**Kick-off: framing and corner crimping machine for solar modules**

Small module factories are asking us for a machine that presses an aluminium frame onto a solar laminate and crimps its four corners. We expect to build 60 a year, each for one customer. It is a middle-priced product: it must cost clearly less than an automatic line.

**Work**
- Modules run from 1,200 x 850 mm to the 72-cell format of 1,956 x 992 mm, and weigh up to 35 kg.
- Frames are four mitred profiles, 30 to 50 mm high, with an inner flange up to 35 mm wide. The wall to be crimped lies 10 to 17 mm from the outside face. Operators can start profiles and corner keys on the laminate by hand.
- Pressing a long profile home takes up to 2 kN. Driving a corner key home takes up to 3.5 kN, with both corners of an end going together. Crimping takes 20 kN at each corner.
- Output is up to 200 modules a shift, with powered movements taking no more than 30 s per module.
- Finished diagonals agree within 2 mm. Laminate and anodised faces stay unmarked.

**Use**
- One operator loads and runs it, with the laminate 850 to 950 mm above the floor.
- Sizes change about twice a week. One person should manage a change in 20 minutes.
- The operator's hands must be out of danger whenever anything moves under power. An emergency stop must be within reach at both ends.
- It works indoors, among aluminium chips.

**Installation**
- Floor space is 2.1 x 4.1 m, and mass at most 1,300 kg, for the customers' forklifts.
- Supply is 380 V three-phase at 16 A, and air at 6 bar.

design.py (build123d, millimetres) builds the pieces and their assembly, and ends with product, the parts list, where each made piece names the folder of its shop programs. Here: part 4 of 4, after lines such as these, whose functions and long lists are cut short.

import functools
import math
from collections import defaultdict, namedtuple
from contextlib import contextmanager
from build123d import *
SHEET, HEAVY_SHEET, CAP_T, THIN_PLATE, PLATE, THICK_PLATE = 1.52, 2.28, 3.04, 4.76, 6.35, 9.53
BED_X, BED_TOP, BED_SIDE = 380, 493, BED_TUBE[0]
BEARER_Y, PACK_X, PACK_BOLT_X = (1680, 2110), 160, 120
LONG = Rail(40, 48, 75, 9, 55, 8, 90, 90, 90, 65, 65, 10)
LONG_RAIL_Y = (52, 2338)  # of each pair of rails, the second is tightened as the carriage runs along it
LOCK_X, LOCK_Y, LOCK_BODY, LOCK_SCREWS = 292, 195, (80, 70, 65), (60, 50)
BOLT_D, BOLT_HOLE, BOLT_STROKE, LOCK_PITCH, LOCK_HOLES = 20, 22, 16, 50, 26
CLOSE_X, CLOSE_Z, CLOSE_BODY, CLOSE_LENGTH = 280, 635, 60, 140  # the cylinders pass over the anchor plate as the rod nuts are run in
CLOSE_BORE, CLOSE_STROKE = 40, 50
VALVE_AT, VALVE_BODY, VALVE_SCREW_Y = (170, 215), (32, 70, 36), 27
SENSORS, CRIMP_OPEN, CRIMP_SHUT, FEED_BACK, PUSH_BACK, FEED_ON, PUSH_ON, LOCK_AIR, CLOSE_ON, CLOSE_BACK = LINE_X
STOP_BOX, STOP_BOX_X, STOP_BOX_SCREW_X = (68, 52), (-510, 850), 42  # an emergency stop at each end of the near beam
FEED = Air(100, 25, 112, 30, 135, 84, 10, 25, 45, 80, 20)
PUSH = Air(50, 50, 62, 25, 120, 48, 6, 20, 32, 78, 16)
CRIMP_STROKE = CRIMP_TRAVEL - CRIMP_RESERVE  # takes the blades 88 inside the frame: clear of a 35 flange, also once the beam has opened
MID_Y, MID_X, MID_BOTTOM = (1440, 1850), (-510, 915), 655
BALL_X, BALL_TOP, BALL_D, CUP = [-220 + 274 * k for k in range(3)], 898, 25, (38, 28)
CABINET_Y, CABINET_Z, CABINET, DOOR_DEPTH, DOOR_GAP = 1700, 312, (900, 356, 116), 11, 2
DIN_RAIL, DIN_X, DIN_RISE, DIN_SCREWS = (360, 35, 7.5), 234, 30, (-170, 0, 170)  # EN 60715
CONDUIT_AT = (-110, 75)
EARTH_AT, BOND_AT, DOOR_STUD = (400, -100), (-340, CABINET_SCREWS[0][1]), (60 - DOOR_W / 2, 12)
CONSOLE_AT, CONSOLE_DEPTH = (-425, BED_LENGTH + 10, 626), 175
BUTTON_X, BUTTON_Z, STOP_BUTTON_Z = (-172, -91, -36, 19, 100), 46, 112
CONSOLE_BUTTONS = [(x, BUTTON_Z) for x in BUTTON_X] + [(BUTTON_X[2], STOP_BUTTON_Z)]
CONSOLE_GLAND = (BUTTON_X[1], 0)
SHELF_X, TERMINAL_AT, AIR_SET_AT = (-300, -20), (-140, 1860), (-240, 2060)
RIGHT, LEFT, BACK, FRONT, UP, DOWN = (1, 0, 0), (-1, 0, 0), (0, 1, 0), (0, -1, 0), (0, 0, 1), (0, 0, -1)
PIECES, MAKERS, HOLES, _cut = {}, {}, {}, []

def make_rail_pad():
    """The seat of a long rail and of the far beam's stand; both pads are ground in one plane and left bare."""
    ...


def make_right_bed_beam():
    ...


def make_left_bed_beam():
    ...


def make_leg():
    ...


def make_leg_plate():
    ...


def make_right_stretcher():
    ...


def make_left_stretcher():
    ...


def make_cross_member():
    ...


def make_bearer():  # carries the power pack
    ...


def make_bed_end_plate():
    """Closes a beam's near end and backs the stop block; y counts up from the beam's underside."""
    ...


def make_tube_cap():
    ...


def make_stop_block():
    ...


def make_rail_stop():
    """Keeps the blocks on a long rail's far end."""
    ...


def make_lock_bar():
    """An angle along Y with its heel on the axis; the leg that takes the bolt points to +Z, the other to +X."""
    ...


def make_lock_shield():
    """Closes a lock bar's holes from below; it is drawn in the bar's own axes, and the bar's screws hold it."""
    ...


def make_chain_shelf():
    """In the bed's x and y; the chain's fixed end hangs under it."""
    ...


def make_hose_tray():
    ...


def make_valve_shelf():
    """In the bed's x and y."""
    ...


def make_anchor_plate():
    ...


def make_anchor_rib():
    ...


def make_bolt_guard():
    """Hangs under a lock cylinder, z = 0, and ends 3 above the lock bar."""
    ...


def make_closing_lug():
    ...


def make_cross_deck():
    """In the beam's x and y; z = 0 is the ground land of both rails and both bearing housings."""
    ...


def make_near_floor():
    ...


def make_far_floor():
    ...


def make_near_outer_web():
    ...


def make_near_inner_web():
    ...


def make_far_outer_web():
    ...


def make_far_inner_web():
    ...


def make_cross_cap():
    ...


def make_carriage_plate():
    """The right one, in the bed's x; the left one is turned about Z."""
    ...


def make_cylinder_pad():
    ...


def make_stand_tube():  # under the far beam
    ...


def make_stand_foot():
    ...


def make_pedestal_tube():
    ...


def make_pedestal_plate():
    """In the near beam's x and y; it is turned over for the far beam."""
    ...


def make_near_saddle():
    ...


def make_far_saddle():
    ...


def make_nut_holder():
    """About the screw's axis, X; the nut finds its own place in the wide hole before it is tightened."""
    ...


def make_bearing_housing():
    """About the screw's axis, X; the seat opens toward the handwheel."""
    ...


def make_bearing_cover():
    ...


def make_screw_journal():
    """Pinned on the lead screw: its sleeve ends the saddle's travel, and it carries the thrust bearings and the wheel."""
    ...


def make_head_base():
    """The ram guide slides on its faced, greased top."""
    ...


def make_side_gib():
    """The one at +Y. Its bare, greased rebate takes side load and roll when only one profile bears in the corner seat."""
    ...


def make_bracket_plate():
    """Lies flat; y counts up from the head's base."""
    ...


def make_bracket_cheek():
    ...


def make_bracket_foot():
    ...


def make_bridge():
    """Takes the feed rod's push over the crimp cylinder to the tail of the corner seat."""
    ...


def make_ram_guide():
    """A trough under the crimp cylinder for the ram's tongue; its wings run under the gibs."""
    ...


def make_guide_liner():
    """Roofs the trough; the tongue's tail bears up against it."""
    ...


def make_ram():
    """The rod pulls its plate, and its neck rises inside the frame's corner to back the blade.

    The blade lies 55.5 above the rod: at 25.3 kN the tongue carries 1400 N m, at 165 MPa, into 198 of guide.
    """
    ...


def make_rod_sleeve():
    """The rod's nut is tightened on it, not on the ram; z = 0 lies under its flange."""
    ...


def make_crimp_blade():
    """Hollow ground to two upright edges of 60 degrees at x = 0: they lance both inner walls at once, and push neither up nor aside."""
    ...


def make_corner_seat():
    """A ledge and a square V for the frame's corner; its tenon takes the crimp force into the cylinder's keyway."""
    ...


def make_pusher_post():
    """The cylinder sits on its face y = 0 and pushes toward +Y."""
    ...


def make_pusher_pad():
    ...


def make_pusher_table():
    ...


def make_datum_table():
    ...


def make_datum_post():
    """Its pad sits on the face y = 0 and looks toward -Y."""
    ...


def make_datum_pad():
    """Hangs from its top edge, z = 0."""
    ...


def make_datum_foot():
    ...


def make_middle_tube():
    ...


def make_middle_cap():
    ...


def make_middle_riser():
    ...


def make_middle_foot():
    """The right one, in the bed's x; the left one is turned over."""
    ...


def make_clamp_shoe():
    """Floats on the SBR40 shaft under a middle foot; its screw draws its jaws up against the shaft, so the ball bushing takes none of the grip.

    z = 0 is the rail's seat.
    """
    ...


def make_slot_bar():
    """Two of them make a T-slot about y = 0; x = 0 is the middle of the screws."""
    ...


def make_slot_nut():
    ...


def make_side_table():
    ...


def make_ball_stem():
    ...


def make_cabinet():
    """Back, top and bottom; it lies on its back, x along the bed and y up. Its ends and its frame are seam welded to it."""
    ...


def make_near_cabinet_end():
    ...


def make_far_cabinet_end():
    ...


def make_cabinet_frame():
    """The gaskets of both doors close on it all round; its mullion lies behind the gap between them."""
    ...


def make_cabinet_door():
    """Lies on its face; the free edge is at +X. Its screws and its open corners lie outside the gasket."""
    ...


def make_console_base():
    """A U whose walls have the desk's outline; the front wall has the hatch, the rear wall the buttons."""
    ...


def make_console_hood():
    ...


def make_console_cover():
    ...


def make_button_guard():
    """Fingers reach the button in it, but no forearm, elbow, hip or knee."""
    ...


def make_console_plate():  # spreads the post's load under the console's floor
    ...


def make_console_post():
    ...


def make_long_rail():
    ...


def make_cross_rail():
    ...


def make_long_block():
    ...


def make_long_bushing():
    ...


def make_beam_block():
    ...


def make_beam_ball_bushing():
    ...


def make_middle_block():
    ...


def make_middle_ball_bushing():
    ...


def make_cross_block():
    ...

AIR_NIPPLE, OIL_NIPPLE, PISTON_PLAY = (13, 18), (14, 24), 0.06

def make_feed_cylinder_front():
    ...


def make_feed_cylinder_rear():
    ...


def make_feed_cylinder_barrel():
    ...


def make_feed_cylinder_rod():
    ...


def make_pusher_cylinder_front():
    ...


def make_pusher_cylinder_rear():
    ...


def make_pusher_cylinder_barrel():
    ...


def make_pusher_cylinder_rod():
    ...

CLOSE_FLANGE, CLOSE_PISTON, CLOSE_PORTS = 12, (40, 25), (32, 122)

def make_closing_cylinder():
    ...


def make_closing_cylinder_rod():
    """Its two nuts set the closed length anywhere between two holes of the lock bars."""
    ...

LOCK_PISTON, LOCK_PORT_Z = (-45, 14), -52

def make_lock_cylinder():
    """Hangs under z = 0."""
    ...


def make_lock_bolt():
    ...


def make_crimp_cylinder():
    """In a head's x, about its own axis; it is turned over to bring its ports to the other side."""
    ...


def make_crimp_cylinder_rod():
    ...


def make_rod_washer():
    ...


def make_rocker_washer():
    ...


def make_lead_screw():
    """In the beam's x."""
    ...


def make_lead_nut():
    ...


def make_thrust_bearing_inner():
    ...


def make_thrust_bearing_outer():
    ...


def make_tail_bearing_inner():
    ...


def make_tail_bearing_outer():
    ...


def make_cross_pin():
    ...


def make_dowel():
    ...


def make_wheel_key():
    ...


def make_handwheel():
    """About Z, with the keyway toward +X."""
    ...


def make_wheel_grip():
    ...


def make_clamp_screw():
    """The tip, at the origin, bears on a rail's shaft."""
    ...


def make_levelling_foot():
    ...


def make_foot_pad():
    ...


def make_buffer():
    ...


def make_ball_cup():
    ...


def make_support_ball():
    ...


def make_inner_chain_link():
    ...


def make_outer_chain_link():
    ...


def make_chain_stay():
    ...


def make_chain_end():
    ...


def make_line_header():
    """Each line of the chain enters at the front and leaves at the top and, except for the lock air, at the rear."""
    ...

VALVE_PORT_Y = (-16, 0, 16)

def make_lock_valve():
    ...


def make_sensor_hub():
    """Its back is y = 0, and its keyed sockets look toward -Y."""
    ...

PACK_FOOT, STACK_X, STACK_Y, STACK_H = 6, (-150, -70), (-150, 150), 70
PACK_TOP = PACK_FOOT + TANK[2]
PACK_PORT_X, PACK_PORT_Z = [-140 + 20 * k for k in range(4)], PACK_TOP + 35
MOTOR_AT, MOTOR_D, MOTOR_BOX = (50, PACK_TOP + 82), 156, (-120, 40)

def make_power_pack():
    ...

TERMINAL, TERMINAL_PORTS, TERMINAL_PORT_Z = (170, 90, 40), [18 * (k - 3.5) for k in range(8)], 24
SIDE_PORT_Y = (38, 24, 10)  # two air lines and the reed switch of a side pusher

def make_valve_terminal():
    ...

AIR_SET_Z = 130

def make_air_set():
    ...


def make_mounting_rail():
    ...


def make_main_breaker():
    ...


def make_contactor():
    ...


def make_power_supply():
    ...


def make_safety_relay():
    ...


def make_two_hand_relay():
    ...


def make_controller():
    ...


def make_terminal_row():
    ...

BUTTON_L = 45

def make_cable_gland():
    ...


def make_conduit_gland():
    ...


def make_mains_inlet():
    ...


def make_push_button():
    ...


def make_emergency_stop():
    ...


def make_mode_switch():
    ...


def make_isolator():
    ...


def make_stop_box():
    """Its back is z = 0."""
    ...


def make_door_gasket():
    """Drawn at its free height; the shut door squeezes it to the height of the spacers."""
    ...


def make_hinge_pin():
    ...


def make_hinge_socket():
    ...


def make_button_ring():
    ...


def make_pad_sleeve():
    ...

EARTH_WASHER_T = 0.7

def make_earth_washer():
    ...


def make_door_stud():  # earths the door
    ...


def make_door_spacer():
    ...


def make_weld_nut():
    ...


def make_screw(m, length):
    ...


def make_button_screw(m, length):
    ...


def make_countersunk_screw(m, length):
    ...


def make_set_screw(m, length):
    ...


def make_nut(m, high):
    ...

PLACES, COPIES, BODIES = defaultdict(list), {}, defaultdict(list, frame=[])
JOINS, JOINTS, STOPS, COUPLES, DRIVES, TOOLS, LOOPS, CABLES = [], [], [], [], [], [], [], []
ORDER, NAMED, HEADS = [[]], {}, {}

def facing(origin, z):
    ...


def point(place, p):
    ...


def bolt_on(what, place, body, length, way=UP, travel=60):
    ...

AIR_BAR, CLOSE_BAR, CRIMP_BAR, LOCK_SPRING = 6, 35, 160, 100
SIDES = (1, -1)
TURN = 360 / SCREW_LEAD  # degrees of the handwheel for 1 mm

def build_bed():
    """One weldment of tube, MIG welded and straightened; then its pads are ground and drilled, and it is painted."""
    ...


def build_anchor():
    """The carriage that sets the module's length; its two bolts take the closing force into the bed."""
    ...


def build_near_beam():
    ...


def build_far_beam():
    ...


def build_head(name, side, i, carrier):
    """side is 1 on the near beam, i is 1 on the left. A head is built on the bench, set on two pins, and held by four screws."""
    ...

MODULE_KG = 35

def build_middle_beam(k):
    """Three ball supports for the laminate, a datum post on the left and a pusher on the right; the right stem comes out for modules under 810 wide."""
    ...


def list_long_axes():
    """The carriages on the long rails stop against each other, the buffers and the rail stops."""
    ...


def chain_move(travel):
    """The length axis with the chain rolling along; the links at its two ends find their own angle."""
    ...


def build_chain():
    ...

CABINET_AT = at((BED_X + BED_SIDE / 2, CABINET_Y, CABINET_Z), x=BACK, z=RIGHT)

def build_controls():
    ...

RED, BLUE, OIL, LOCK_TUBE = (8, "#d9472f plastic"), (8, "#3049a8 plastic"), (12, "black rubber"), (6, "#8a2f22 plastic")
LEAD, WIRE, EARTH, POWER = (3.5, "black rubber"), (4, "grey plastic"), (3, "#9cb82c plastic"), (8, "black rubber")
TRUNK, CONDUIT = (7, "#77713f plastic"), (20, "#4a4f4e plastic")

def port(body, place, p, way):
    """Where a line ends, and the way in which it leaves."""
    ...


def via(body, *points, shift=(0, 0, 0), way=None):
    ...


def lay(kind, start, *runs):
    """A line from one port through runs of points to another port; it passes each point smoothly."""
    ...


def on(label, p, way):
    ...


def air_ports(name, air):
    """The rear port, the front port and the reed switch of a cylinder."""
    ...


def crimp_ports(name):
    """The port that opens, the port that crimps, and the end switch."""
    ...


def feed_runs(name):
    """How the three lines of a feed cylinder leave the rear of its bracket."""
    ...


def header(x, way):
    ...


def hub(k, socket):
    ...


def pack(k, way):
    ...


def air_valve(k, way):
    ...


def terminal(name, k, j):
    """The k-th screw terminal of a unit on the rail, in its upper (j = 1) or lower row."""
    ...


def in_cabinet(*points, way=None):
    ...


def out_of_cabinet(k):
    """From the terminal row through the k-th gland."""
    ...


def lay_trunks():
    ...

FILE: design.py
def lay_near_lines():
    """From the header on the anchor carriage to the heads, pushers and cylinders of the near beam."""
    beam, saddle = "near beam", "near saddle"
    ports, runs = air_ports("near left feed", FEED), feed_runs("near left")
    sweep = [(-310, 300, 675), (-475, 310, 625), (-615, 335, 612), (-730, 365, 660), (-785, 395, 725)]
    lay(RED, header(FEED_ON, UP), via("anchor", (-35, 262, 700), (-150, 280, 688), *sweep[:1]), via(beam, *sweep[1:]), runs[0], ports[0])
    lay(BLUE, header(FEED_BACK, UP), via("anchor", (-56, 268, 698), (-150, 290, 680)), via("anchor", sweep[0], shift=(0, 10, -3)), via(beam, *sweep[1:], shift=(4, 12, -2)), runs[1], ports[1])
    lay(LEAD, hub(1, 0), via(beam, (-225, 400, 670), (-320, 335, 680)), via(beam, *sweep[1:], shift=(6, 20, 2)), runs[2], ports[2])

    ports, runs = air_ports("near right feed", FEED), feed_runs("near right")
    arch, sweep = [(-5, 345, 660), (70, 340, 755), (150, 280, 715), (255, 205, 665)], [(390, 178, 626), (507, 289, 626), (610, 365, 715)]
    lay(RED, header(FEED_ON, BACK), via("anchor", *arch, shift=(18, 0, 0)), via(saddle, *sweep), runs[0], ports[0])
    lay(BLUE, header(FEED_BACK, BACK), via("anchor", *arch, shift=(-4, 4, -8)), via(saddle, *sweep, shift=(0, 9, -5)), runs[1], ports[1])
    lay(LEAD, hub(1, 6), via(beam, (-70, 400, 640)), via("anchor", *arch[1:], shift=(6, 10, 0)), via(saddle, *sweep, shift=(0, 14, 3)), runs[2], ports[2])

    ports, slide_1 = air_ports("end pusher 1", PUSH), "near slide 1"
    loop, top = [(-190, 225, 700), (-275, 225, 715), (-335, 250, 775), (-320, 300, 830)], [(-238, 384, 839), (-191, 423, 791)]
    lay(RED, header(PUSH_ON, UP), via("anchor", (-25, 240, 708), *loop), via(slide_1, *top), ports[0])
    lay(BLUE, header(PUSH_BACK, UP), via("anchor", (-45, 246, 696)), via("anchor", *loop, shift=(3, 7, -7)), via(slide_1, *top, (-176, 565, 797), shift=(3, 4, -9)), ports[1])
    lay(LEAD, hub(1, 2), via(beam, (-200, 420, 650), (-235, 400, 730), (-200, 480, 775)), via(slide_1, (-178, 535, 805)), ports[2])

    ports, slide_2 = air_ports("end pusher 2", PUSH), "near slide 2"
    loop, rise = [(20, 345, 670), (-15, 365, 745), (-85, 360, 760), (-120, 350, 705), (-65, 365, 650), (40, 390, 655)], (80, 445, 728)
    lay(BLUE, header(PUSH_BACK, BACK), via("anchor", *loop, shift=(-8, 10, -4)), via(slide_2, rise, (62, 560, 785), shift=(8, 0, -4)), ports[1])
    lay(RED, header(PUSH_ON, BACK), via("anchor", *loop, shift=(6, -6, 8)), via(slide_2, rise, (58, 500, 785), shift=(-3, -4, 3)), ports[0])
    lay(LEAD, hub(1, 5), via(beam, (-85, 415, 600), (20, 410, 630)), via(slide_2, rise, (50, 530, 790), shift=(-10, 6, 0)), ports[2])

    left, right = crimp_ports("near left"), crimp_ports("near right")
    lay(OIL, header(CRIMP_OPEN, UP), via("anchor", (-80, 290, 735), (-182, 387, 664)), via(beam, (-275, 475, 735), (-385, 545, 795)), left[0])
    lay(OIL, header(CRIMP_SHUT, UP), via("anchor", (-54, 298, 749), (-130, 427, 685)), via(beam, (-225, 490, 755), (-320, 605, 798)), left[1])
    lay(LEAD, hub(1, 1), via(beam, (-215, 420, 660), (-280, 470, 750), (-385, 555, 815)), left[2])
    dip = [(-32, 353, 622), (-26, 392, 541), (60, 402, 494), (112, 384, 588)]
    lay(OIL, header(CRIMP_OPEN, BACK), via("anchor", *dip, (130, 380, 690), shift=(-14, 0, -6)), via(saddle, (180, 425, 758), (260, 500, 793)), right[0])
    lay(OIL, header(CRIMP_SHUT, BACK), via("anchor", *dip, (115, 400, 700), shift=(-6, 16, 4)), via(saddle, (170, 495, 795), (235, 600, 825)), right[1])
    lay(LEAD, hub(1, 4), via(beam, (-100, 420, 560), (30, 425, 490), (100, 415, 590), (130, 400, 705)), via(saddle, (180, 435, 770), (260, 510, 808)), right[2])

    for k, (x, y) in enumerate(zip((CLOSE_ON, CLOSE_BACK), CLOSE_PORTS)):
        ends = [on(f"Closing cylinder-{n}", (y, CLOSE_BODY / 2 + OIL_NIPPLE[1], 0), BACK) for n in (1, 2)]
        lay(OIL, header(x, BACK), via("anchor", *[[(48, 395, 588), (120, 462, 617)], [(72, 363, 659), (137, 397, 657)]][k]), ends[0])
        lay(OIL, header(x, UP), via("anchor", *[[(27, 297, 732), (-55, 427, 666)], [(25, 284, 738), (-98, 348, 651)]][k]), ends[1])
    lay(LEAD, hub(1, 3), via(beam, (-180, 430, 660), (-240, 410, 695)), on("Closing cylinder-2", (sum(CLOSE_PORTS) / 2, 0, CLOSE_BODY / 2), UP))

    outlet = [on("Lock valve-1", (-VALVE_BODY[0] / 2 - AIR_NIPPLE[1], y, VALVE_BODY[2] / 2), LEFT) for y in VALVE_PORT_Y]
    locks = [on(f"Lock cylinder-{n}", (0, -LOCK_BODY[1] / 2 - AIR_NIPPLE[1], LOCK_PORT_Z), FRONT) for n in (1, 2)]
    lay(RED, header(LOCK_AIR, UP), via("anchor", (44, 251, 701), (69, 220, 714), (84, 194, 683), (95, 210, 631)), outlet[2])
    lay(LOCK_TUBE, outlet[0], via("anchor", (102, 170, 617), (104, 120, 580), (125, 105, 505), (230, 85, 500), (283, 100, 522)), locks[0])
    lay(LOCK_TUBE, outlet[1], via("anchor", (96, 178, 617), (92, 122, 582), (60, 112, 495), (-70, 112, 460), (-220, 85, 495), (-283, 100, 522)), locks[1])
    for n, (i, run) in enumerate(((1, [(150, 385, 560), (-20, 400, 585)]), (-1, [(-200, 385, 560), (-95, 395, 580)]))):
        switch = on(f"Lock cylinder-{n + 1}", (0, LOCK_BODY[1] / 2 + 7, LOCK_PISTON[0]), BACK)
        lay(LEAD, switch, via("anchor", (i * 275, 345, 540), *run), hub(1, 9 - n))

    box = lambda n, i: on(f"Stop box-{n}", (i * 14, STOP_BOX[0] / 2 + 12, STOP_BOX[1] / 2), BACK)
    lay(LEAD, hub(1, 10), via(beam, (-52, 440, 600), (-55, 480, 580), (-70, 700, 585), (-140, 800, 588), (-260, 860, 602), (-420, 860, 602), (-470, 830, 560), (-490, 795, 545)), box(1, 1))
    lay(LEAD, box(1, -1), via(beam, (-510, 800, 535), (-465, 800, 560), (-440, 775, 610), (-200, 758, 620), (430, 758, 620), (700, 762, 600), (800, 772, 545)), box(2, -1))


def lay_far_lines():
    """The far heads are fed from under the bed; their lines rise between the far beam and the bed's end member."""
    bight = lambda x, drop=0: via("frame", (x, 2620, 330 - drop), (x, 2920, 350 - drop), (x, 3040 + drop / 2, 450), (x, 3065 + drop, 540))
    for name, i, body in (("far left", -1, "frame"), ("far right", 1, "far saddle")):
        ports, runs, oil = air_ports(f"{name} feed", FEED), feed_runs(name), crimp_ports(name)
        behind = {-1: [(-330, 3065, 615), (-560, 3055, 630), (-700, 3090, 690)], 1: [(260, 3100, 560), (480, 3150, 540), (620, 3110, 680)]}[i]
        for k, kind in enumerate((RED, BLUE)):
            x, shift = TERMINAL_AT[0] + TERMINAL_PORTS[5 + i + k], (0, 10 * k, -4 * k)
            lay(kind, air_valve(5 + i + k, BACK), via("frame", (x, 2240, 240)), bight(x + 70 * i + 10, 40 + 10 * k), via("frame", behind[0], shift=shift), via(body, *behind[1:], shift=shift), runs[k], ports[k])
        leaves = {-1: [(90, 3050, 640), (-100, 3040, 630)], 1: [(210, 3070, 570), (225, 3085, 470), (285, 3095, 460), (330, 3110, 530)]}[i]
        lay(LEAD, hub(2, 3 - 3 * i), via("frame", *leaves), via(body, *behind[i > 0:], shift=(0, -8, 5)), runs[2], ports[2])
        loop = {-1: [(-230, 3060, 630), (-300, 3015, 760)], 1: [(130, 3085, 680), (200, 3030, 790)]}[i]
        for k in range(2):
            x, shift = PACK_X + PACK_PORT_X[1 + i + k], (-30 * i * k, 0, 0)
            lay(OIL, pack(1 + i + k, BACK), via("frame", (x, 2300, 440)), bight(x + 40 * i - 40, 20 * k), via(body, *loop, shift=shift), oil[k])
        leaves = {-1: [(80, 3055, 655), (-200, 3025, 690)], 1: [(170, 3065, 570), (105, 3070, 560), (135, 3065, 690)]}[i]
        lay(LEAD, hub(2, 3 - 2 * i), via("frame", *leaves), via(body, loop[-1], shift=(10 * i, 0, 14)), oil[2])
    lay(TRUNK, *out_of_cabinet(5), via("frame", (348, 1640, 212), (345, 1760, 205), (345, 2080, 205), (290, 2190, 215)), bight(115, 20), hub(2, 7))


def lay_side_lines():
    """Each side pusher's lines run back along its beam, and hang in a loop down to the valves."""
    for k, (y, j) in enumerate(zip(MID_Y, SIDES)):
        body, pusher = f"middle beam {k + 1}", f"side slide {k + 1}"
        ports = air_ports(f"side pusher {k + 1}", PUSH)
        hang = [[(-299, 1760, 220), (-240, 1400, 250), (-200, 1230, 400)], [(-305, 1950, 242), (-239, 1901, 430), (-200, 1740, 500)]][k]
        for n, kind in enumerate((BLUE, RED, LEAD)):
            shift = (0, 0, 9 * n) if n < 2 else (0, 7 * j, 4)
            socket = (-TERMINAL[0] / 2 - AIR_NIPPLE[1], -j * SIDE_PORT_Y[n], TERMINAL_PORT_Z)
            slack = [[(560, y + 50 * j, 632), (650, y + 52 * j, 616), (725, y + 55 * j, 660)], [(560, y + 50 * j, 610), (650, y + 52 * j, 595), (715, y + 55 * j, 650)]][k]
            along = via(body, (-160, y + 48 * j, 630), (-85, y + 46 * j, 668), (160, y + 46 * j, 682), (420, y + 46 * j, 672), *slack, shift=shift)
            rise = via(pusher, (748 - 30 * k - 14 * n, y + 58 * j, 750), [(705, y + 25 * j, 800), (630, y + 30 * j, 805), (675, y + 28 * j, 820)][n])
            lay(kind, on("Valve terminal-1", socket, LEFT), via("frame", *hang, shift=(9 * n, 0, 4 * n)), along, rise, ports[n])


def lay_control_wires():
    """Inside the cabinet, and from there to the motor, the valves and the console."""
    wide = CABINET[0]
    inlet = on("Mains inlet-1", (0, 0, -16), DOWN)
    lay(POWER, inlet, in_cabinet((400, -35, 60), (410, 40, 57)), on("Isolator-1", (11, 0, 14 - BUTTON_L), RIGHT))
    lay(POWER, on("Isolator-1", (0, 0, -BUTTON_L), DOWN), in_cabinet((362, 118, 72), (350, 92, 98)), terminal("Main breaker", 2, 1))
    lay(EARTH, inlet, in_cabinet((410, -85, 50)), port("frame", CABINET_AT, (*EARTH_AT, 20), UP))
    stud, door = port("frame", CABINET_AT, (*EARTH_AT, 20), UP), lambda n: on(f"Door stud-{n}", (0, 0, DOOR_STUD[1]), UP)
    lay(EARTH, stud, in_cabinet((370, -90, 60), (100, -80, 45), (-170, -60, 76)), terminal("Terminal row", 13, -1))
    lay(EARTH, stud, in_cabinet((385, -110, 60), (330, -100, 70), (345, -45, 60)), door(2))
    lay(EARTH, terminal("Terminal row", 0, 1), in_cabinet((-392, 85, 77), (-422, 70, 68), (-410, 20, 74)), door(1))
    lay(EARTH, terminal("Terminal row", 1, 1), in_cabinet((-356, 100, 72)), port("frame", CABINET_AT, (*BOND_AT, SHEET + EARTH_WASHER_T + 6), UP))
    links = [("Main breaker", 1, "Contactor", 2, -1), ("Main breaker", 3, "Power supply", 3, -1), ("Power supply", 3, "Safety relay", 1, 1), ("Power supply", 0, "Controller", 11, 1),
             ("Safety relay", 2, "Contactor", 0, -1), ("Safety relay", 1, "Two-hand relay", 0, -1), ("Two-hand relay", 1, "Controller", 9, -1), ("Controller", 1, "Terminal row", 11, 1),
             ("Safety relay", 0, "Terminal row", 9, 1), ("Two-hand relay", 0, "Terminal row", 7, 1)]
    for a, k, b, n, j in links:
        ends = terminal(a, k, j), terminal(b, n, j)
        xs = [end[1][1] - CABINET_Y for end in ends]
        spots, way = ([sum(xs) / 2], None) if xs[0] * xs[1] > 0 else ([xs[0] - 25, xs[1] + 25], LEFT)  # behind the mullion it runs straight
        lay(WIRE, ends[0], in_cabinet(*[(x, DIN_RISE + 60 * j, 96) for x in spots], way=way), ends[1])
    lay(POWER, terminal("Contactor", 4, -1), in_cabinet((257, -44, 110), (150, -105, 70), (0, -125, 50), (-330, -125, 60)), in_cabinet((40 - wide / 2, *CONDUIT_AT), way=LEFT), on("Conduit gland-1", (0, 0, 28), DOWN))
    droop = via("frame", (475, 1130, 190), (467, 1065, 130), (421, 1044, 61), (344, 1083, 36), (300, 1250, 60), (295, 1500, 130), (292, 1620, 420))
    lay(CONDUIT, on("Conduit gland-1", (0, 0, 28), UP), droop, on("Power pack-1", (MOTOR_AT[0] + 92, MOTOR_BOX[0], MOTOR_AT[1]), FRONT))

    lay(TRUNK, *out_of_cabinet(1), via("frame", (150, 1520, 260), (-45, 1690, 290), (-62, 1815, 295)), on("Valve terminal-1", (TERMINAL[0] / 2 - 10, 0, TERMINAL[2] + 20), UP))
    lay(WIRE, *out_of_cabinet(2), via("frame", (140, 1570, 290), (-150, 1750, 370), (-232, 2050, 410)), on("Air set-1", (0, 35, AIR_SET_Z + 55), UP))
    lay(RED, on("Air set-1", (0, -83, AIR_SET_Z), FRONT), via("frame", (-215, 1925, 305), (-165, 1940, 285), (-160, 1985, 245), (-190, 1975, 205)), air_valve(0, BACK))
    lay(TRUNK, *out_of_cabinet(3), via("frame", (240, 1580, 380), (100, 1740, 555), (95, 1850, 560)), on("Power pack-1", (STACK_X[1] - 8, 0, PACK_TOP + STACK_H), UP))

    console = Pos(*CONSOLE_AT)
    inside = lambda *points, way=None: via("frame", *[point(console, p) for p in points], way=way)
    button = lambda k, dx=0, dz=0: port("frame", console, (CONSOLE_BUTTONS[k][0] + dx, CONSOLE_DEPTH / 2 - BUTTON_L, CONSOLE_BUTTONS[k][1] + dz), FRONT)
    under = via("frame", (358, 1590, 196), (358, 1700, 190), (356, 2070, 190), (275, 2200, 200), (-150, 2800, 250), (-440, 3130, 340), (-512, 3198, 480))
    lay(TRUNK, *out_of_cabinet(4), under, inside((*CONSOLE_GLAND, -30), (*CONSOLE_GLAND, 11), way=UP), button(1))
    for k, (a, b) in enumerate(zip(BUTTON_X, BUTTON_X[1:])):
        lay(LEAD, button(k, 7), inside(((a + b) / 2, 12, BUTTON_Z)), button(k + 1, -7))
    lay(LEAD, button(2, dz=7), inside((BUTTON_X[2], 8, (BUTTON_Z + STOP_BUTTON_Z) / 2)), button(5))


def lay_lines():
    lay_trunks()
    lay_near_lines()
    lay_far_lines()
    lay_side_lines()
    lay_control_wires()


def build_machine():
    build_bed()
    build_controls()
    build_anchor()
    build_near_beam()
    for k in range(len(MID_Y)):
        build_middle_beam(k)
    NAMED["rail stops"] = [bolt_on(make_rail_stop, facing((i * BED_X, LONG_RAIL_Y[1], BED_TOP + LONG.centre), BACK), "frame", 25, BACK) for i in SIDES]
    build_far_beam()
    for name, side, i, carrier in (("near left", 1, 1, "near beam"), ("near right", 1, -1, "near saddle"), ("far left", -1, 1, "frame"), ("far right", -1, -1, "far saddle")):
        build_head(name, side, i, carrier)
    list_long_axes()
    build_chain()
    lay_lines()


def listed_pieces():
    """Each piece's entry, with the threads of bought units and of made pieces that screw together."""
    entries = {}
    for name, entry in PIECES.items():
        holes = [h for h in HOLES.get(name, []) if h["kind"] in ("tap", "male")]
        threads = [{"male": h["kind"] == "male", "d": h["m"], "pitch": h["pitch"], "from": list(h["at"]), "to": list(Vector(h["at"]) + Vector(h["way"]) * h["depth"])} for h in holes]
        entries[name] = {**entry, "threads": threads} if threads else entry
    return entries


def work_cycle():
    """The four profiles, with their corner keys, are started on the laminate by hand, and it is laid on the balls against the datum pads.
    The side pushers press the long profiles home and let go, so that the module can roll along the bed without dragging the middle beams.
    The feeds bring the seats to the corners, so that these centre and back the short profiles while the beam drives the keys in.
    The end pushers seat the middle of the short profiles, the side pushers hold the long ones again, and the rams crimp.
    Then the rams open, all else goes back, and the module is lifted out."""
    every = lambda joint, value: {f"{name} {joint}": value for name in HEADS}
    pushers = lambda where, value: {f"{where} pusher {k}": value for k in (1, 2)}
    locks = lambda value: {"right lock": value, "left lock": value}
    width, side = 220, 127
    setting = lambda f: {**chain_move(6 * LOCK_PITCH * f), "near handwheel": width * TURN * f, "far handwheel": width * TURN * f, "middle beam 1": 60 * f, "middle beam 2": 180 * f, "side slide 1": side * f, "side slide 2": side * f, "near slide 2": 150 * f}
    return [
        {"move": {**locks(BOLT_STROKE), **every("crimp", CRIMP_STROKE)}, "seconds": 0.4},
        *[{"move": setting(k / 3), "seconds": 0.5, "steady": True} for k in (1, 2, 3)],
        {"move": locks(0), "seconds": 0.2},
        {"move": pushers("side", PUSH.stroke), "seconds": 0.3},
        {"move": {**pushers("side", 0), **every("feed", FEED.stroke)}, "seconds": 0.4},
        {"move": {"close": CLOSE_STROKE}, "seconds": 0.5},
        {"move": pushers("end", PUSH.stroke), "seconds": 0.3},
        {"move": pushers("side", PUSH.stroke), "seconds": 0.3},
        {"move": every("crimp", 0), "seconds": 0.9},
        {"move": every("crimp", CRIMP_STROKE), "seconds": 0.6},
        {"move": {**pushers("side", 0), **pushers("end", 0), **every("feed", 0)}, "seconds": 0.5},
        {"move": {"close": 0}, "seconds": 0.5},
    ]


if __name__ == "__main__":
    build_machine()
    assembly = Compound(children=[
        *[place * make_rail_pad() for place in PLACES["Rail pad"]],  # Rail pad
        *[place * make_right_bed_beam() for place in PLACES["Right bed beam"]],  # Right bed beam
        *[place * make_left_bed_beam() for place in PLACES["Left bed beam"]],  # Left bed beam
        *[place * make_leg() for place in PLACES["Leg"]],  # Leg
        *[place * make_leg_plate() for place in PLACES["Leg plate"]],  # Leg plate
        *[place * make_right_stretcher() for place in PLACES["Right stretcher"]],  # Right stretcher
        *[place * make_left_stretcher() for place in PLACES["Left stretcher"]],  # Left stretcher
        *[place * make_cross_member() for place in PLACES["Cross member"]],  # Cross member
        *[place * make_bearer() for place in PLACES["Bearer"]],  # Bearer
        *[place * make_bed_end_plate() for place in PLACES["Bed end plate"]],  # Bed end plate
        *[place * make_tube_cap() for place in PLACES["Tube cap"]],  # Tube cap
        *[place * make_stop_block() for place in PLACES["Stop block"]],  # Stop block
        *[place * make_rail_stop() for place in PLACES["Rail stop"]],  # Rail stop
        *[place * make_lock_bar() for place in PLACES["Lock bar"]],  # Lock bar
        *[place * make_lock_shield() for place in PLACES["Lock shield"]],  # Lock shield
        *[place * make_chain_shelf() for place in PLACES["Chain shelf"]],  # Chain shelf
        *[place * make_hose_tray() for place in PLACES["Hose tray"]],  # Hose tray
        *[place * make_valve_shelf() for place in PLACES["Valve shelf"]],  # Valve shelf
        *[place * make_anchor_plate() for place in PLACES["Anchor plate"]],  # Anchor plate
        *[place * make_anchor_rib() for place in PLACES["Anchor rib"]],  # Anchor rib
        *[place * make_bolt_guard() for place in PLACES["Bolt guard"]],  # Bolt guard
        *[place * make_closing_lug() for place in PLACES["Closing lug"]],  # Closing lug
        *[place * make_cross_deck() for place in PLACES["Cross deck"]],  # Cross deck
        *[place * make_near_floor() for place in PLACES["Near floor"]],  # Near floor
        *[place * make_far_floor() for place in PLACES["Far floor"]],  # Far floor
        *[place * make_near_outer_web() for place in PLACES["Near outer web"]],  # Near outer web
        *[place * make_near_inner_web() for place in PLACES["Near inner web"]],  # Near inner web
        *[place * make_far_outer_web() for place in PLACES["Far outer web"]],  # Far outer web
        *[place * make_far_inner_web() for place in PLACES["Far inner web"]],  # Far inner web
        *[place * make_cross_cap() for place in PLACES["Cross cap"]],  # Cross cap
        *[place * make_carriage_plate() for place in PLACES["Carriage plate"]],  # Carriage plate
        *[place * make_cylinder_pad() for place in PLACES["Cylinder pad"]],  # Cylinder pad
        *[place * make_stand_tube() for place in PLACES["Stand tube"]],  # Stand tube
        *[place * make_stand_foot() for place in PLACES["Stand foot"]],  # Stand foot
        *[place * make_pedestal_tube() for place in PLACES["Pedestal tube"]],  # Pedestal tube
        *[place * make_pedestal_plate() for place in PLACES["Pedestal plate"]],  # Pedestal plate
        *[place * make_near_saddle() for place in PLACES["Near saddle"]],  # Near saddle
        *[place * make_far_saddle() for place in PLACES["Far saddle"]],  # Far saddle
        *[place * make_nut_holder() for place in PLACES["Nut holder"]],  # Nut holder
        *[place * make_bearing_housing() for place in PLACES["Bearing housing"]],  # Bearing housing
        *[place * make_bearing_cover() for place in PLACES["Bearing cover"]],  # Bearing cover
        *[place * make_screw_journal() for place in PLACES["Screw journal"]],  # Screw journal
        *[place * make_head_base() for place in PLACES["Head base"]],  # Head base
        *[place * make_side_gib() for place in PLACES["Side gib"]],  # Side gib
        *[place * make_bracket_plate() for place in PLACES["Bracket plate"]],  # Bracket plate
        *[place * make_bracket_cheek() for place in PLACES["Bracket cheek"]],  # Bracket cheek
        *[place * make_bracket_foot() for place in PLACES["Bracket foot"]],  # Bracket foot
        *[place * make_bridge() for place in PLACES["Bridge"]],  # Bridge
        *[place * make_ram_guide() for place in PLACES["Ram guide"]],  # Ram guide
        *[place * make_guide_liner() for place in PLACES["Guide liner"]],  # Guide liner
        *[place * make_ram() for place in PLACES["Ram"]],  # Ram
        *[place * make_rod_sleeve() for place in PLACES["Rod sleeve"]],  # Rod sleeve
        *[place * make_crimp_blade() for place in PLACES["Crimp blade"]],  # Crimp blade
        *[place * make_corner_seat() for place in PLACES["Corner seat"]],  # Corner seat
        *[place * make_pusher_post() for place in PLACES["Pusher post"]],  # Pusher post
        *[place * make_pusher_pad() for place in PLACES["Pusher pad"]],  # Pusher pad
        *[place * make_pusher_table() for place in PLACES["Pusher table"]],  # Pusher table
        *[place * make_datum_table() for place in PLACES["Datum table"]],  # Datum table
        *[place * make_datum_post() for place in PLACES["Datum post"]],  # Datum post
        *[place * make_datum_pad() for place in PLACES["Datum pad"]],  # Datum pad
        *[place * make_datum_foot() for place in PLACES["Datum foot"]],  # Datum foot
        *[place * make_middle_tube() for place in PLACES["Middle tube"]],  # Middle tube
        *[place * make_middle_cap() for place in PLACES["Middle cap"]],  # Middle cap
        *[place * make_middle_riser() for place in PLACES["Middle riser"]],  # Middle riser
        *[place * make_middle_foot() for place in PLACES["Middle foot"]],  # Middle foot
        *[place * make_clamp_shoe() for place in PLACES["Clamp shoe"]],  # Clamp shoe
        *[place * make_slot_bar() for place in PLACES["Slot bar"]],  # Slot bar
        *[place * make_slot_nut() for place in PLACES["Slot nut"]],  # Slot nut
        *[place * make_side_table() for place in PLACES["Side table"]],  # Side table
        *[place * make_ball_stem() for place in PLACES["Ball stem"]],  # Ball stem
        *[place * make_cabinet() for place in PLACES["Cabinet"]],  # Cabinet
        *[place * make_near_cabinet_end() for place in PLACES["Near cabinet end"]],  # Near cabinet end
        *[place * make_far_cabinet_end() for place in PLACES["Far cabinet end"]],  # Far cabinet end
        *[place * make_cabinet_frame() for place in PLACES["Cabinet frame"]],  # Cabinet frame
        *[place * make_cabinet_door() for place in PLACES["Cabinet door"]],  # Cabinet door
        *[place * make_console_base() for place in PLACES["Console base"]],  # Console base
        *[place * make_console_hood() for place in PLACES["Console hood"]],  # Console hood
        *[place * make_console_cover() for place in PLACES["Console cover"]],  # Console cover
        *[place * make_button_guard() for place in PLACES["Button guard"]],  # Button guard
        *[place * make_console_plate() for place in PLACES["Console plate"]],  # Console plate
        *[place * make_console_post() for place in PLACES["Console post"]],  # Console post
        *[place * make_long_rail() for place in PLACES["Long rail"]],  # Long rail
        *[place * make_cross_rail() for place in PLACES["Cross rail"]],  # Cross rail
        *[place * make_long_block() for place in PLACES["Long block"]],  # Long block
        *[place * make_long_bushing() for place in PLACES["Long bushing"]],  # Long bushing
        *[place * make_beam_block() for place in PLACES["Beam block"]],  # Beam block
        *[place * make_beam_ball_bushing() for place in PLACES["Beam ball bushing"]],  # Beam ball bushing
        *[place * make_middle_block() for place in PLACES["Middle block"]],  # Middle block
        *[place * make_middle_ball_bushing() for place in PLACES["Middle ball bushing"]],  # Middle ball bushing
        *[place * make_cross_block() for place in PLACES["Cross block"]],  # Cross block
        *[place * make_feed_cylinder_front() for place in PLACES["Feed cylinder front"]],  # Feed cylinder front
        *[place * make_feed_cylinder_rear() for place in PLACES["Feed cylinder rear"]],  # Feed cylinder rear
        *[place * make_feed_cylinder_barrel() for place in PLACES["Feed cylinder barrel"]],  # Feed cylinder barrel
        *[place * make_feed_cylinder_rod() for place in PLACES["Feed cylinder rod"]],  # Feed cylinder rod
        *[place * make_pusher_cylinder_front() for place in PLACES["Pusher cylinder front"]],  # Pusher cylinder front
        *[place * make_pusher_cylinder_rear() for place in PLACES["Pusher cylinder rear"]],  # Pusher cylinder rear
        *[place * make_pusher_cylinder_barrel() for place in PLACES["Pusher cylinder barrel"]],  # Pusher cylinder barrel
        *[place * make_pusher_cylinder_rod() for place in PLACES["Pusher cylinder rod"]],  # Pusher cylinder rod
        *[place * make_closing_cylinder() for place in PLACES["Closing cylinder"]],  # Closing cylinder
        *[place * make_closing_cylinder_rod() for place in PLACES["Closing cylinder rod"]],  # Closing cylinder rod
        *[place * make_lock_cylinder() for place in PLACES["Lock cylinder"]],  # Lock cylinder
        *[place * make_lock_bolt() for place in PLACES["Lock bolt"]],  # Lock bolt
        *[place * make_crimp_cylinder() for place in PLACES["Crimp cylinder"]],  # Crimp cylinder
        *[place * make_crimp_cylinder_rod() for place in PLACES["Crimp cylinder rod"]],  # Crimp cylinder rod
        *[place * make_rod_washer() for place in PLACES["Rod washer"]],  # Rod washer
        *[place * make_rocker_washer() for place in PLACES["Rocker washer"]],  # Rocker washer
        *[place * make_lead_screw() for place in PLACES["Lead screw"]],  # Lead screw
        *[place * make_lead_nut() for place in PLACES["Lead nut"]],  # Lead nut
        *[place * make_thrust_bearing_inner() for place in PLACES["Thrust bearing inner"]],  # Thrust bearing inner
        *[place * make_thrust_bearing_outer() for place in PLACES["Thrust bearing outer"]],  # Thrust bearing outer
        *[place * make_tail_bearing_inner() for place in PLACES["Tail bearing inner"]],  # Tail bearing inner
        *[place * make_tail_bearing_outer() for place in PLACES["Tail bearing outer"]],  # Tail bearing outer
        *[place * make_cross_pin() for place in PLACES["Cross pin"]],  # Cross pin
        *[place * make_dowel() for place in PLACES["Dowel"]],  # Dowel
        *[place * make_wheel_key() for place in PLACES["Wheel key"]],  # Wheel key
        *[place * make_handwheel() for place in PLACES["Handwheel"]],  # Handwheel
        *[place * make_wheel_grip() for place in PLACES["Wheel grip"]],  # Wheel grip
        *[place * make_clamp_screw() for place in PLACES["Clamp screw"]],  # Clamp screw
        *[place * make_levelling_foot() for place in PLACES["Levelling foot"]],  # Levelling foot
        *[place * make_foot_pad() for place in PLACES["Foot pad"]],  # Foot pad
        *[place * make_buffer() for place in PLACES["Buffer"]],  # Buffer
        *[place * make_ball_cup() for place in PLACES["Ball cup"]],  # Ball cup
        *[place * make_support_ball() for place in PLACES["Support ball"]],  # Support ball
        *[place * make_inner_chain_link() for place in PLACES["Inner chain link"]],  # Inner chain link
        *[place * make_outer_chain_link() for place in PLACES["Outer chain link"]],  # Outer chain link
        *[place * make_chain_stay() for place in PLACES["Chain stay"]],  # Chain stay
        *[place * make_chain_end() for place in PLACES["Chain end"]],  # Chain end
        *[place * make_line_header() for place in PLACES["Line header"]],  # Line header
        *[place * make_lock_valve() for place in PLACES["Lock valve"]],  # Lock valve
        *[place * make_sensor_hub() for place in PLACES["Sensor hub"]],  # Sensor hub
        *[place * make_power_pack() for place in PLACES["Power pack"]],  # Power pack
        *[place * make_valve_terminal() for place in PLACES["Valve terminal"]],  # Valve terminal
        *[place * make_air_set() for place in PLACES["Air set"]],  # Air set
        *[place * make_mounting_rail() for place in PLACES["Mounting rail"]],  # Mounting rail
        *[place * make_main_breaker() for place in PLACES["Main breaker"]],  # Main breaker
        *[place * make_contactor() for place in PLACES["Contactor"]],  # Contactor
        *[place * make_power_supply() for place in PLACES["Power supply"]],  # Power supply
        *[place * make_safety_relay() for place in PLACES["Safety relay"]],  # Safety relay
        *[place * make_two_hand_relay() for place in PLACES["Two-hand relay"]],  # Two-hand relay
        *[place * make_controller() for place in PLACES["Controller"]],  # Controller
        *[place * make_terminal_row() for place in PLACES["Terminal row"]],  # Terminal row
        *[place * make_cable_gland() for place in PLACES["Cable gland"]],  # Cable gland
        *[place * make_conduit_gland() for place in PLACES["Conduit gland"]],  # Conduit gland
        *[place * make_mains_inlet() for place in PLACES["Mains inlet"]],  # Mains inlet
        *[place * make_push_button() for place in PLACES["Push button"]],  # Push button
        *[place * make_emergency_stop() for place in PLACES["Emergency stop"]],  # Emergency stop
        *[place * make_mode_switch() for place in PLACES["Mode switch"]],  # Mode switch
        *[place * make_isolator() for place in PLACES["Isolator"]],  # Isolator
        *[place * make_stop_box() for place in PLACES["Stop box"]],  # Stop box
        *[place * make_door_gasket() for place in PLACES["Door gasket"]],  # Door gasket
        *[place * make_hinge_pin() for place in PLACES["Hinge pin"]],  # Hinge pin
        *[place * make_hinge_socket() for place in PLACES["Hinge socket"]],  # Hinge socket
        *[place * make_button_ring() for place in PLACES["Button ring"]],  # Button ring
        *[place * make_pad_sleeve() for place in PLACES["Pad sleeve"]],  # Pad sleeve
        *[place * make_earth_washer() for place in PLACES["Earth washer"]],  # Earth washer
        *[place * make_door_stud() for place in PLACES["Door stud"]],  # Door stud
        *[place * make_door_spacer() for place in PLACES["Door spacer"]],  # Door spacer
        *[place * make_weld_nut() for place in PLACES["Weld nut"]],  # Weld nut
        *[place * make_nut(20, 10) for place in PLACES["Thin nut M20"]],  # Thin nut M20
        *[place * make_screw(8, 16) for place in PLACES["Screw M8x16"]],  # Screw M8x16
        *[place * make_screw(6, 16) for place in PLACES["Screw M6x16"]],  # Screw M6x16
        *[place * make_screw(8, 25) for place in PLACES["Screw M8x25"]],  # Screw M8x25
        *[place * make_screw(10, 25) for place in PLACES["Screw M10x25"]],  # Screw M10x25
        *[place * make_nut(16, 8) for place in PLACES["Thin nut M16x1.5"]],  # Thin nut M16x1.5
        *[place * make_nut(20, 10) for place in PLACES["Thin nut M20x1.5"]],  # Thin nut M20x1.5
        *[place * make_screw(6, 20) for place in PLACES["Screw M6x20"]],  # Screw M6x20
        *[place * make_nut(6, 5.2) for place in PLACES["Earth nut"]],  # Earth nut
        *[place * make_screw(5, 12) for place in PLACES["Screw M5x12"]],  # Screw M5x12
        *[place * make_nut(5, 4.7) for place in PLACES["Nut M5"]],  # Nut M5
        *[place * make_screw(8, 12) for place in PLACES["Screw M8x12"]],  # Screw M8x12
        *[place * make_screw(6, 12) for place in PLACES["Screw M6x12"]],  # Screw M6x12
        *[place * make_screw(5, 10) for place in PLACES["Screw M5x10"]],  # Screw M5x10
        *[place * make_screw(8, 35) for place in PLACES["Screw M8x35"]],  # Screw M8x35
        *[place * make_screw(8, 90) for place in PLACES["Screw M8x90"]],  # Screw M8x90
        *[place * make_screw(10, 35) for place in PLACES["Screw M10x35"]],  # Screw M10x35
        *[place * make_screw(5, 45) for place in PLACES["Screw M5x45"]],  # Screw M5x45
        *[place * make_screw(6, 50) for place in PLACES["Screw M6x50"]],  # Screw M6x50
        *[place * make_countersunk_screw(10, 25) for place in PLACES["Countersunk screw M10x25"]],  # Countersunk screw M10x25
        *[place * make_screw(8, 20) for place in PLACES["Screw M8x20"]],  # Screw M8x20
        *[place * make_screw(10, 30) for place in PLACES["Screw M10x30"]],  # Screw M10x30
        *[place * make_nut(16, 8) for place in PLACES["Thin nut M16x1.5, thread lock"]],  # Thin nut M16x1.5, thread lock

        *[place * make_screw(5, 16) for place in PLACES["Screw M5x16"]],  # Screw M5x16
        *[place * make_screw(8, 60) for place in PLACES["Screw M8x60"]],  # Screw M8x60
        *[place * make_set_screw(6, 8) for place in PLACES["Set screw M6x8, thread lock"]],  # Set screw M6x8, thread lock
        *[place * make_countersunk_screw(8, 25) for place in PLACES["Countersunk screw M8x25"]],  # Countersunk screw M8x25
        *[place * make_screw(6, 35) for place in PLACES["Screw M6x35"]],  # Screw M6x35
        *[place * make_screw(5, 25) for place in PLACES["Screw M5x25"]],  # Screw M5x25
        *[place * make_nut(12, 10.8) for place in PLACES["Nut M12"]],  # Nut M12
        *[place * make_screw(6, 25) for place in PLACES["Screw M6x25"]],  # Screw M6x25
        *[place * make_nut(10, 5) for place in PLACES["Thin nut M10"]],  # Thin nut M10
        *[place * make_screw(10, 130) for place in PLACES["Screw M10x130"]],  # Screw M10x130
        *[place * make_screw(10, 140) for place in PLACES["Screw M10x140"]],  # Screw M10x140
        *[place * make_button_screw(6, 20) for place in PLACES["Screw M6x20, thread lock"]],  # Screw M6x20, thread lock
        *[place * make_set_screw(12, 80) for place in PLACES["Depth screw"]],  # Depth screw
        *[place * make_nut(16, 14.8) for place in PLACES["Nut M16x1.5, thread lock"]],  # Nut M16x1.5, thread lock
        *[place * make_screw(10, 70) for place in PLACES["Screw M10x70"]],  # Screw M10x70
        *[place * make_screw(10, 90) for place in PLACES["Screw M10x90"]],  # Screw M10x90
    ])

    product = {
        "name": "Solar module framing machine",
        "yearly": 60,
        "pieces": listed_pieces(),
        "bodies": dict(BODIES),
        "joins": JOINS,
        "joints": JOINTS,
        "stops": STOPS,
        "loops": LOOPS,
        "couples": COUPLES,
        "drives": DRIVES,
        "tools": TOOLS,
        "carries": [{"on": [f"Ball cup-{k + 1}" for k in range(len(MID_Y) * len(BALL_X))], "newtons": 10 * MODULE_KG}],
        "tolerances": {"together": [["Stand foot", "Rail pad"]]},
        # Supply rails
        #   380 V three-phase, 4 A: Mains inlet > Isolator > Main breaker (10 A) > Contactor (9 A, overload 3.7 A) > conduit > the Power
        #     pack's 1.5 kW motor. The earth core goes to the cabinet's stud, and from there or from the Terminal row to both doors,
        #     the bed and the motor. All that moves, and the console, carry 24 V only.
        #   24 V, 5 A: Power supply > Safety relay and Controller. Coils, sensors and logic draw 4 A at most.
        #   Oil, 160 bar: Power pack > two front ports and all four rear ports > four crimp cylinders;
        #     reduced to 35 bar and regulated to 4.5 L/min > the other two front ports > two closing cylinders, which a pilot check valve holds.
        #   Air, 6 bar: Air set > Valve terminal > feeds and pushers; unswitched > Lock valve > two lock cylinders.
        # Safety circuits
        #   Three emergency stops in series (console > gland 5; both Stop boxes > Sensor hub-1 > chain > gland 1) > Safety relay,
        #     which drops the Contactor, the dump valve and the Two-hand relay's supply until reset is pressed.
        #   The two-hand buttons > gland 5 > Two-hand relay, which feeds the coils of the five direction valves and nothing else.
        #     With a hand off, these valves centre and every cylinder stands; pump and air stay on, so the Lock valve works.
        # Outputs of the Controller, through the Terminal row
        #   Q0 to Q3: crimp, open, close and part; oil valve coils, 1.2 A, two at a time; gland 4 > Power pack.
        #   Q4 to Q9: feeds, end pushers and side pushers, each on and back; air valve coils, 0.1 A; gland 2 > Valve terminal.
        #   Q10: dump valve, 0.2 A; gland 3 > Air set. Q11: the Contactor's coils. Both go through the Safety relay.
        # Inputs
        #   I0 to I8: near rams, feeds, end pushers, closing cylinder and both lock bolts > Sensor hub-1 > chain > gland 1.
        #   I9 to I12: far rams and feeds > Sensor hub-2 > gland 6. I13, I14: side pushers > Valve terminal > gland 2.
        #   I15, I16: oil and air pressure switches, glands 4 and 3. I17 to I20: pump start, reset and the Mode switch (cycle, open,
        #     or set up step by step), gland 5. I21: the Two-hand relay, which starts and holds each of these.
        # The beam closes and the rams crimp only with both lock bolts down; feeds and beam go back only with all four rams open.
        # In every mode the beam moves, and the end pushers come on, only while I13 and I14 report both side pushers back.
        "cables": CABLES,
        "order": ORDER[0],
        "show": work_cycle(),
        "spec": {
            "grams": 1036000,
            "volts": 380,
            "watts": 1900,
            "loads": [{"in": "Crimp cylinder-1", "bar": CRIMP_BAR}],
            "work": [{"drive": "near left crimp", "by": "fluid", "out": "near left crimp", "travel": CRIMP_STROKE, "newtons": 20000, "rated": 22800}],
        },
    }
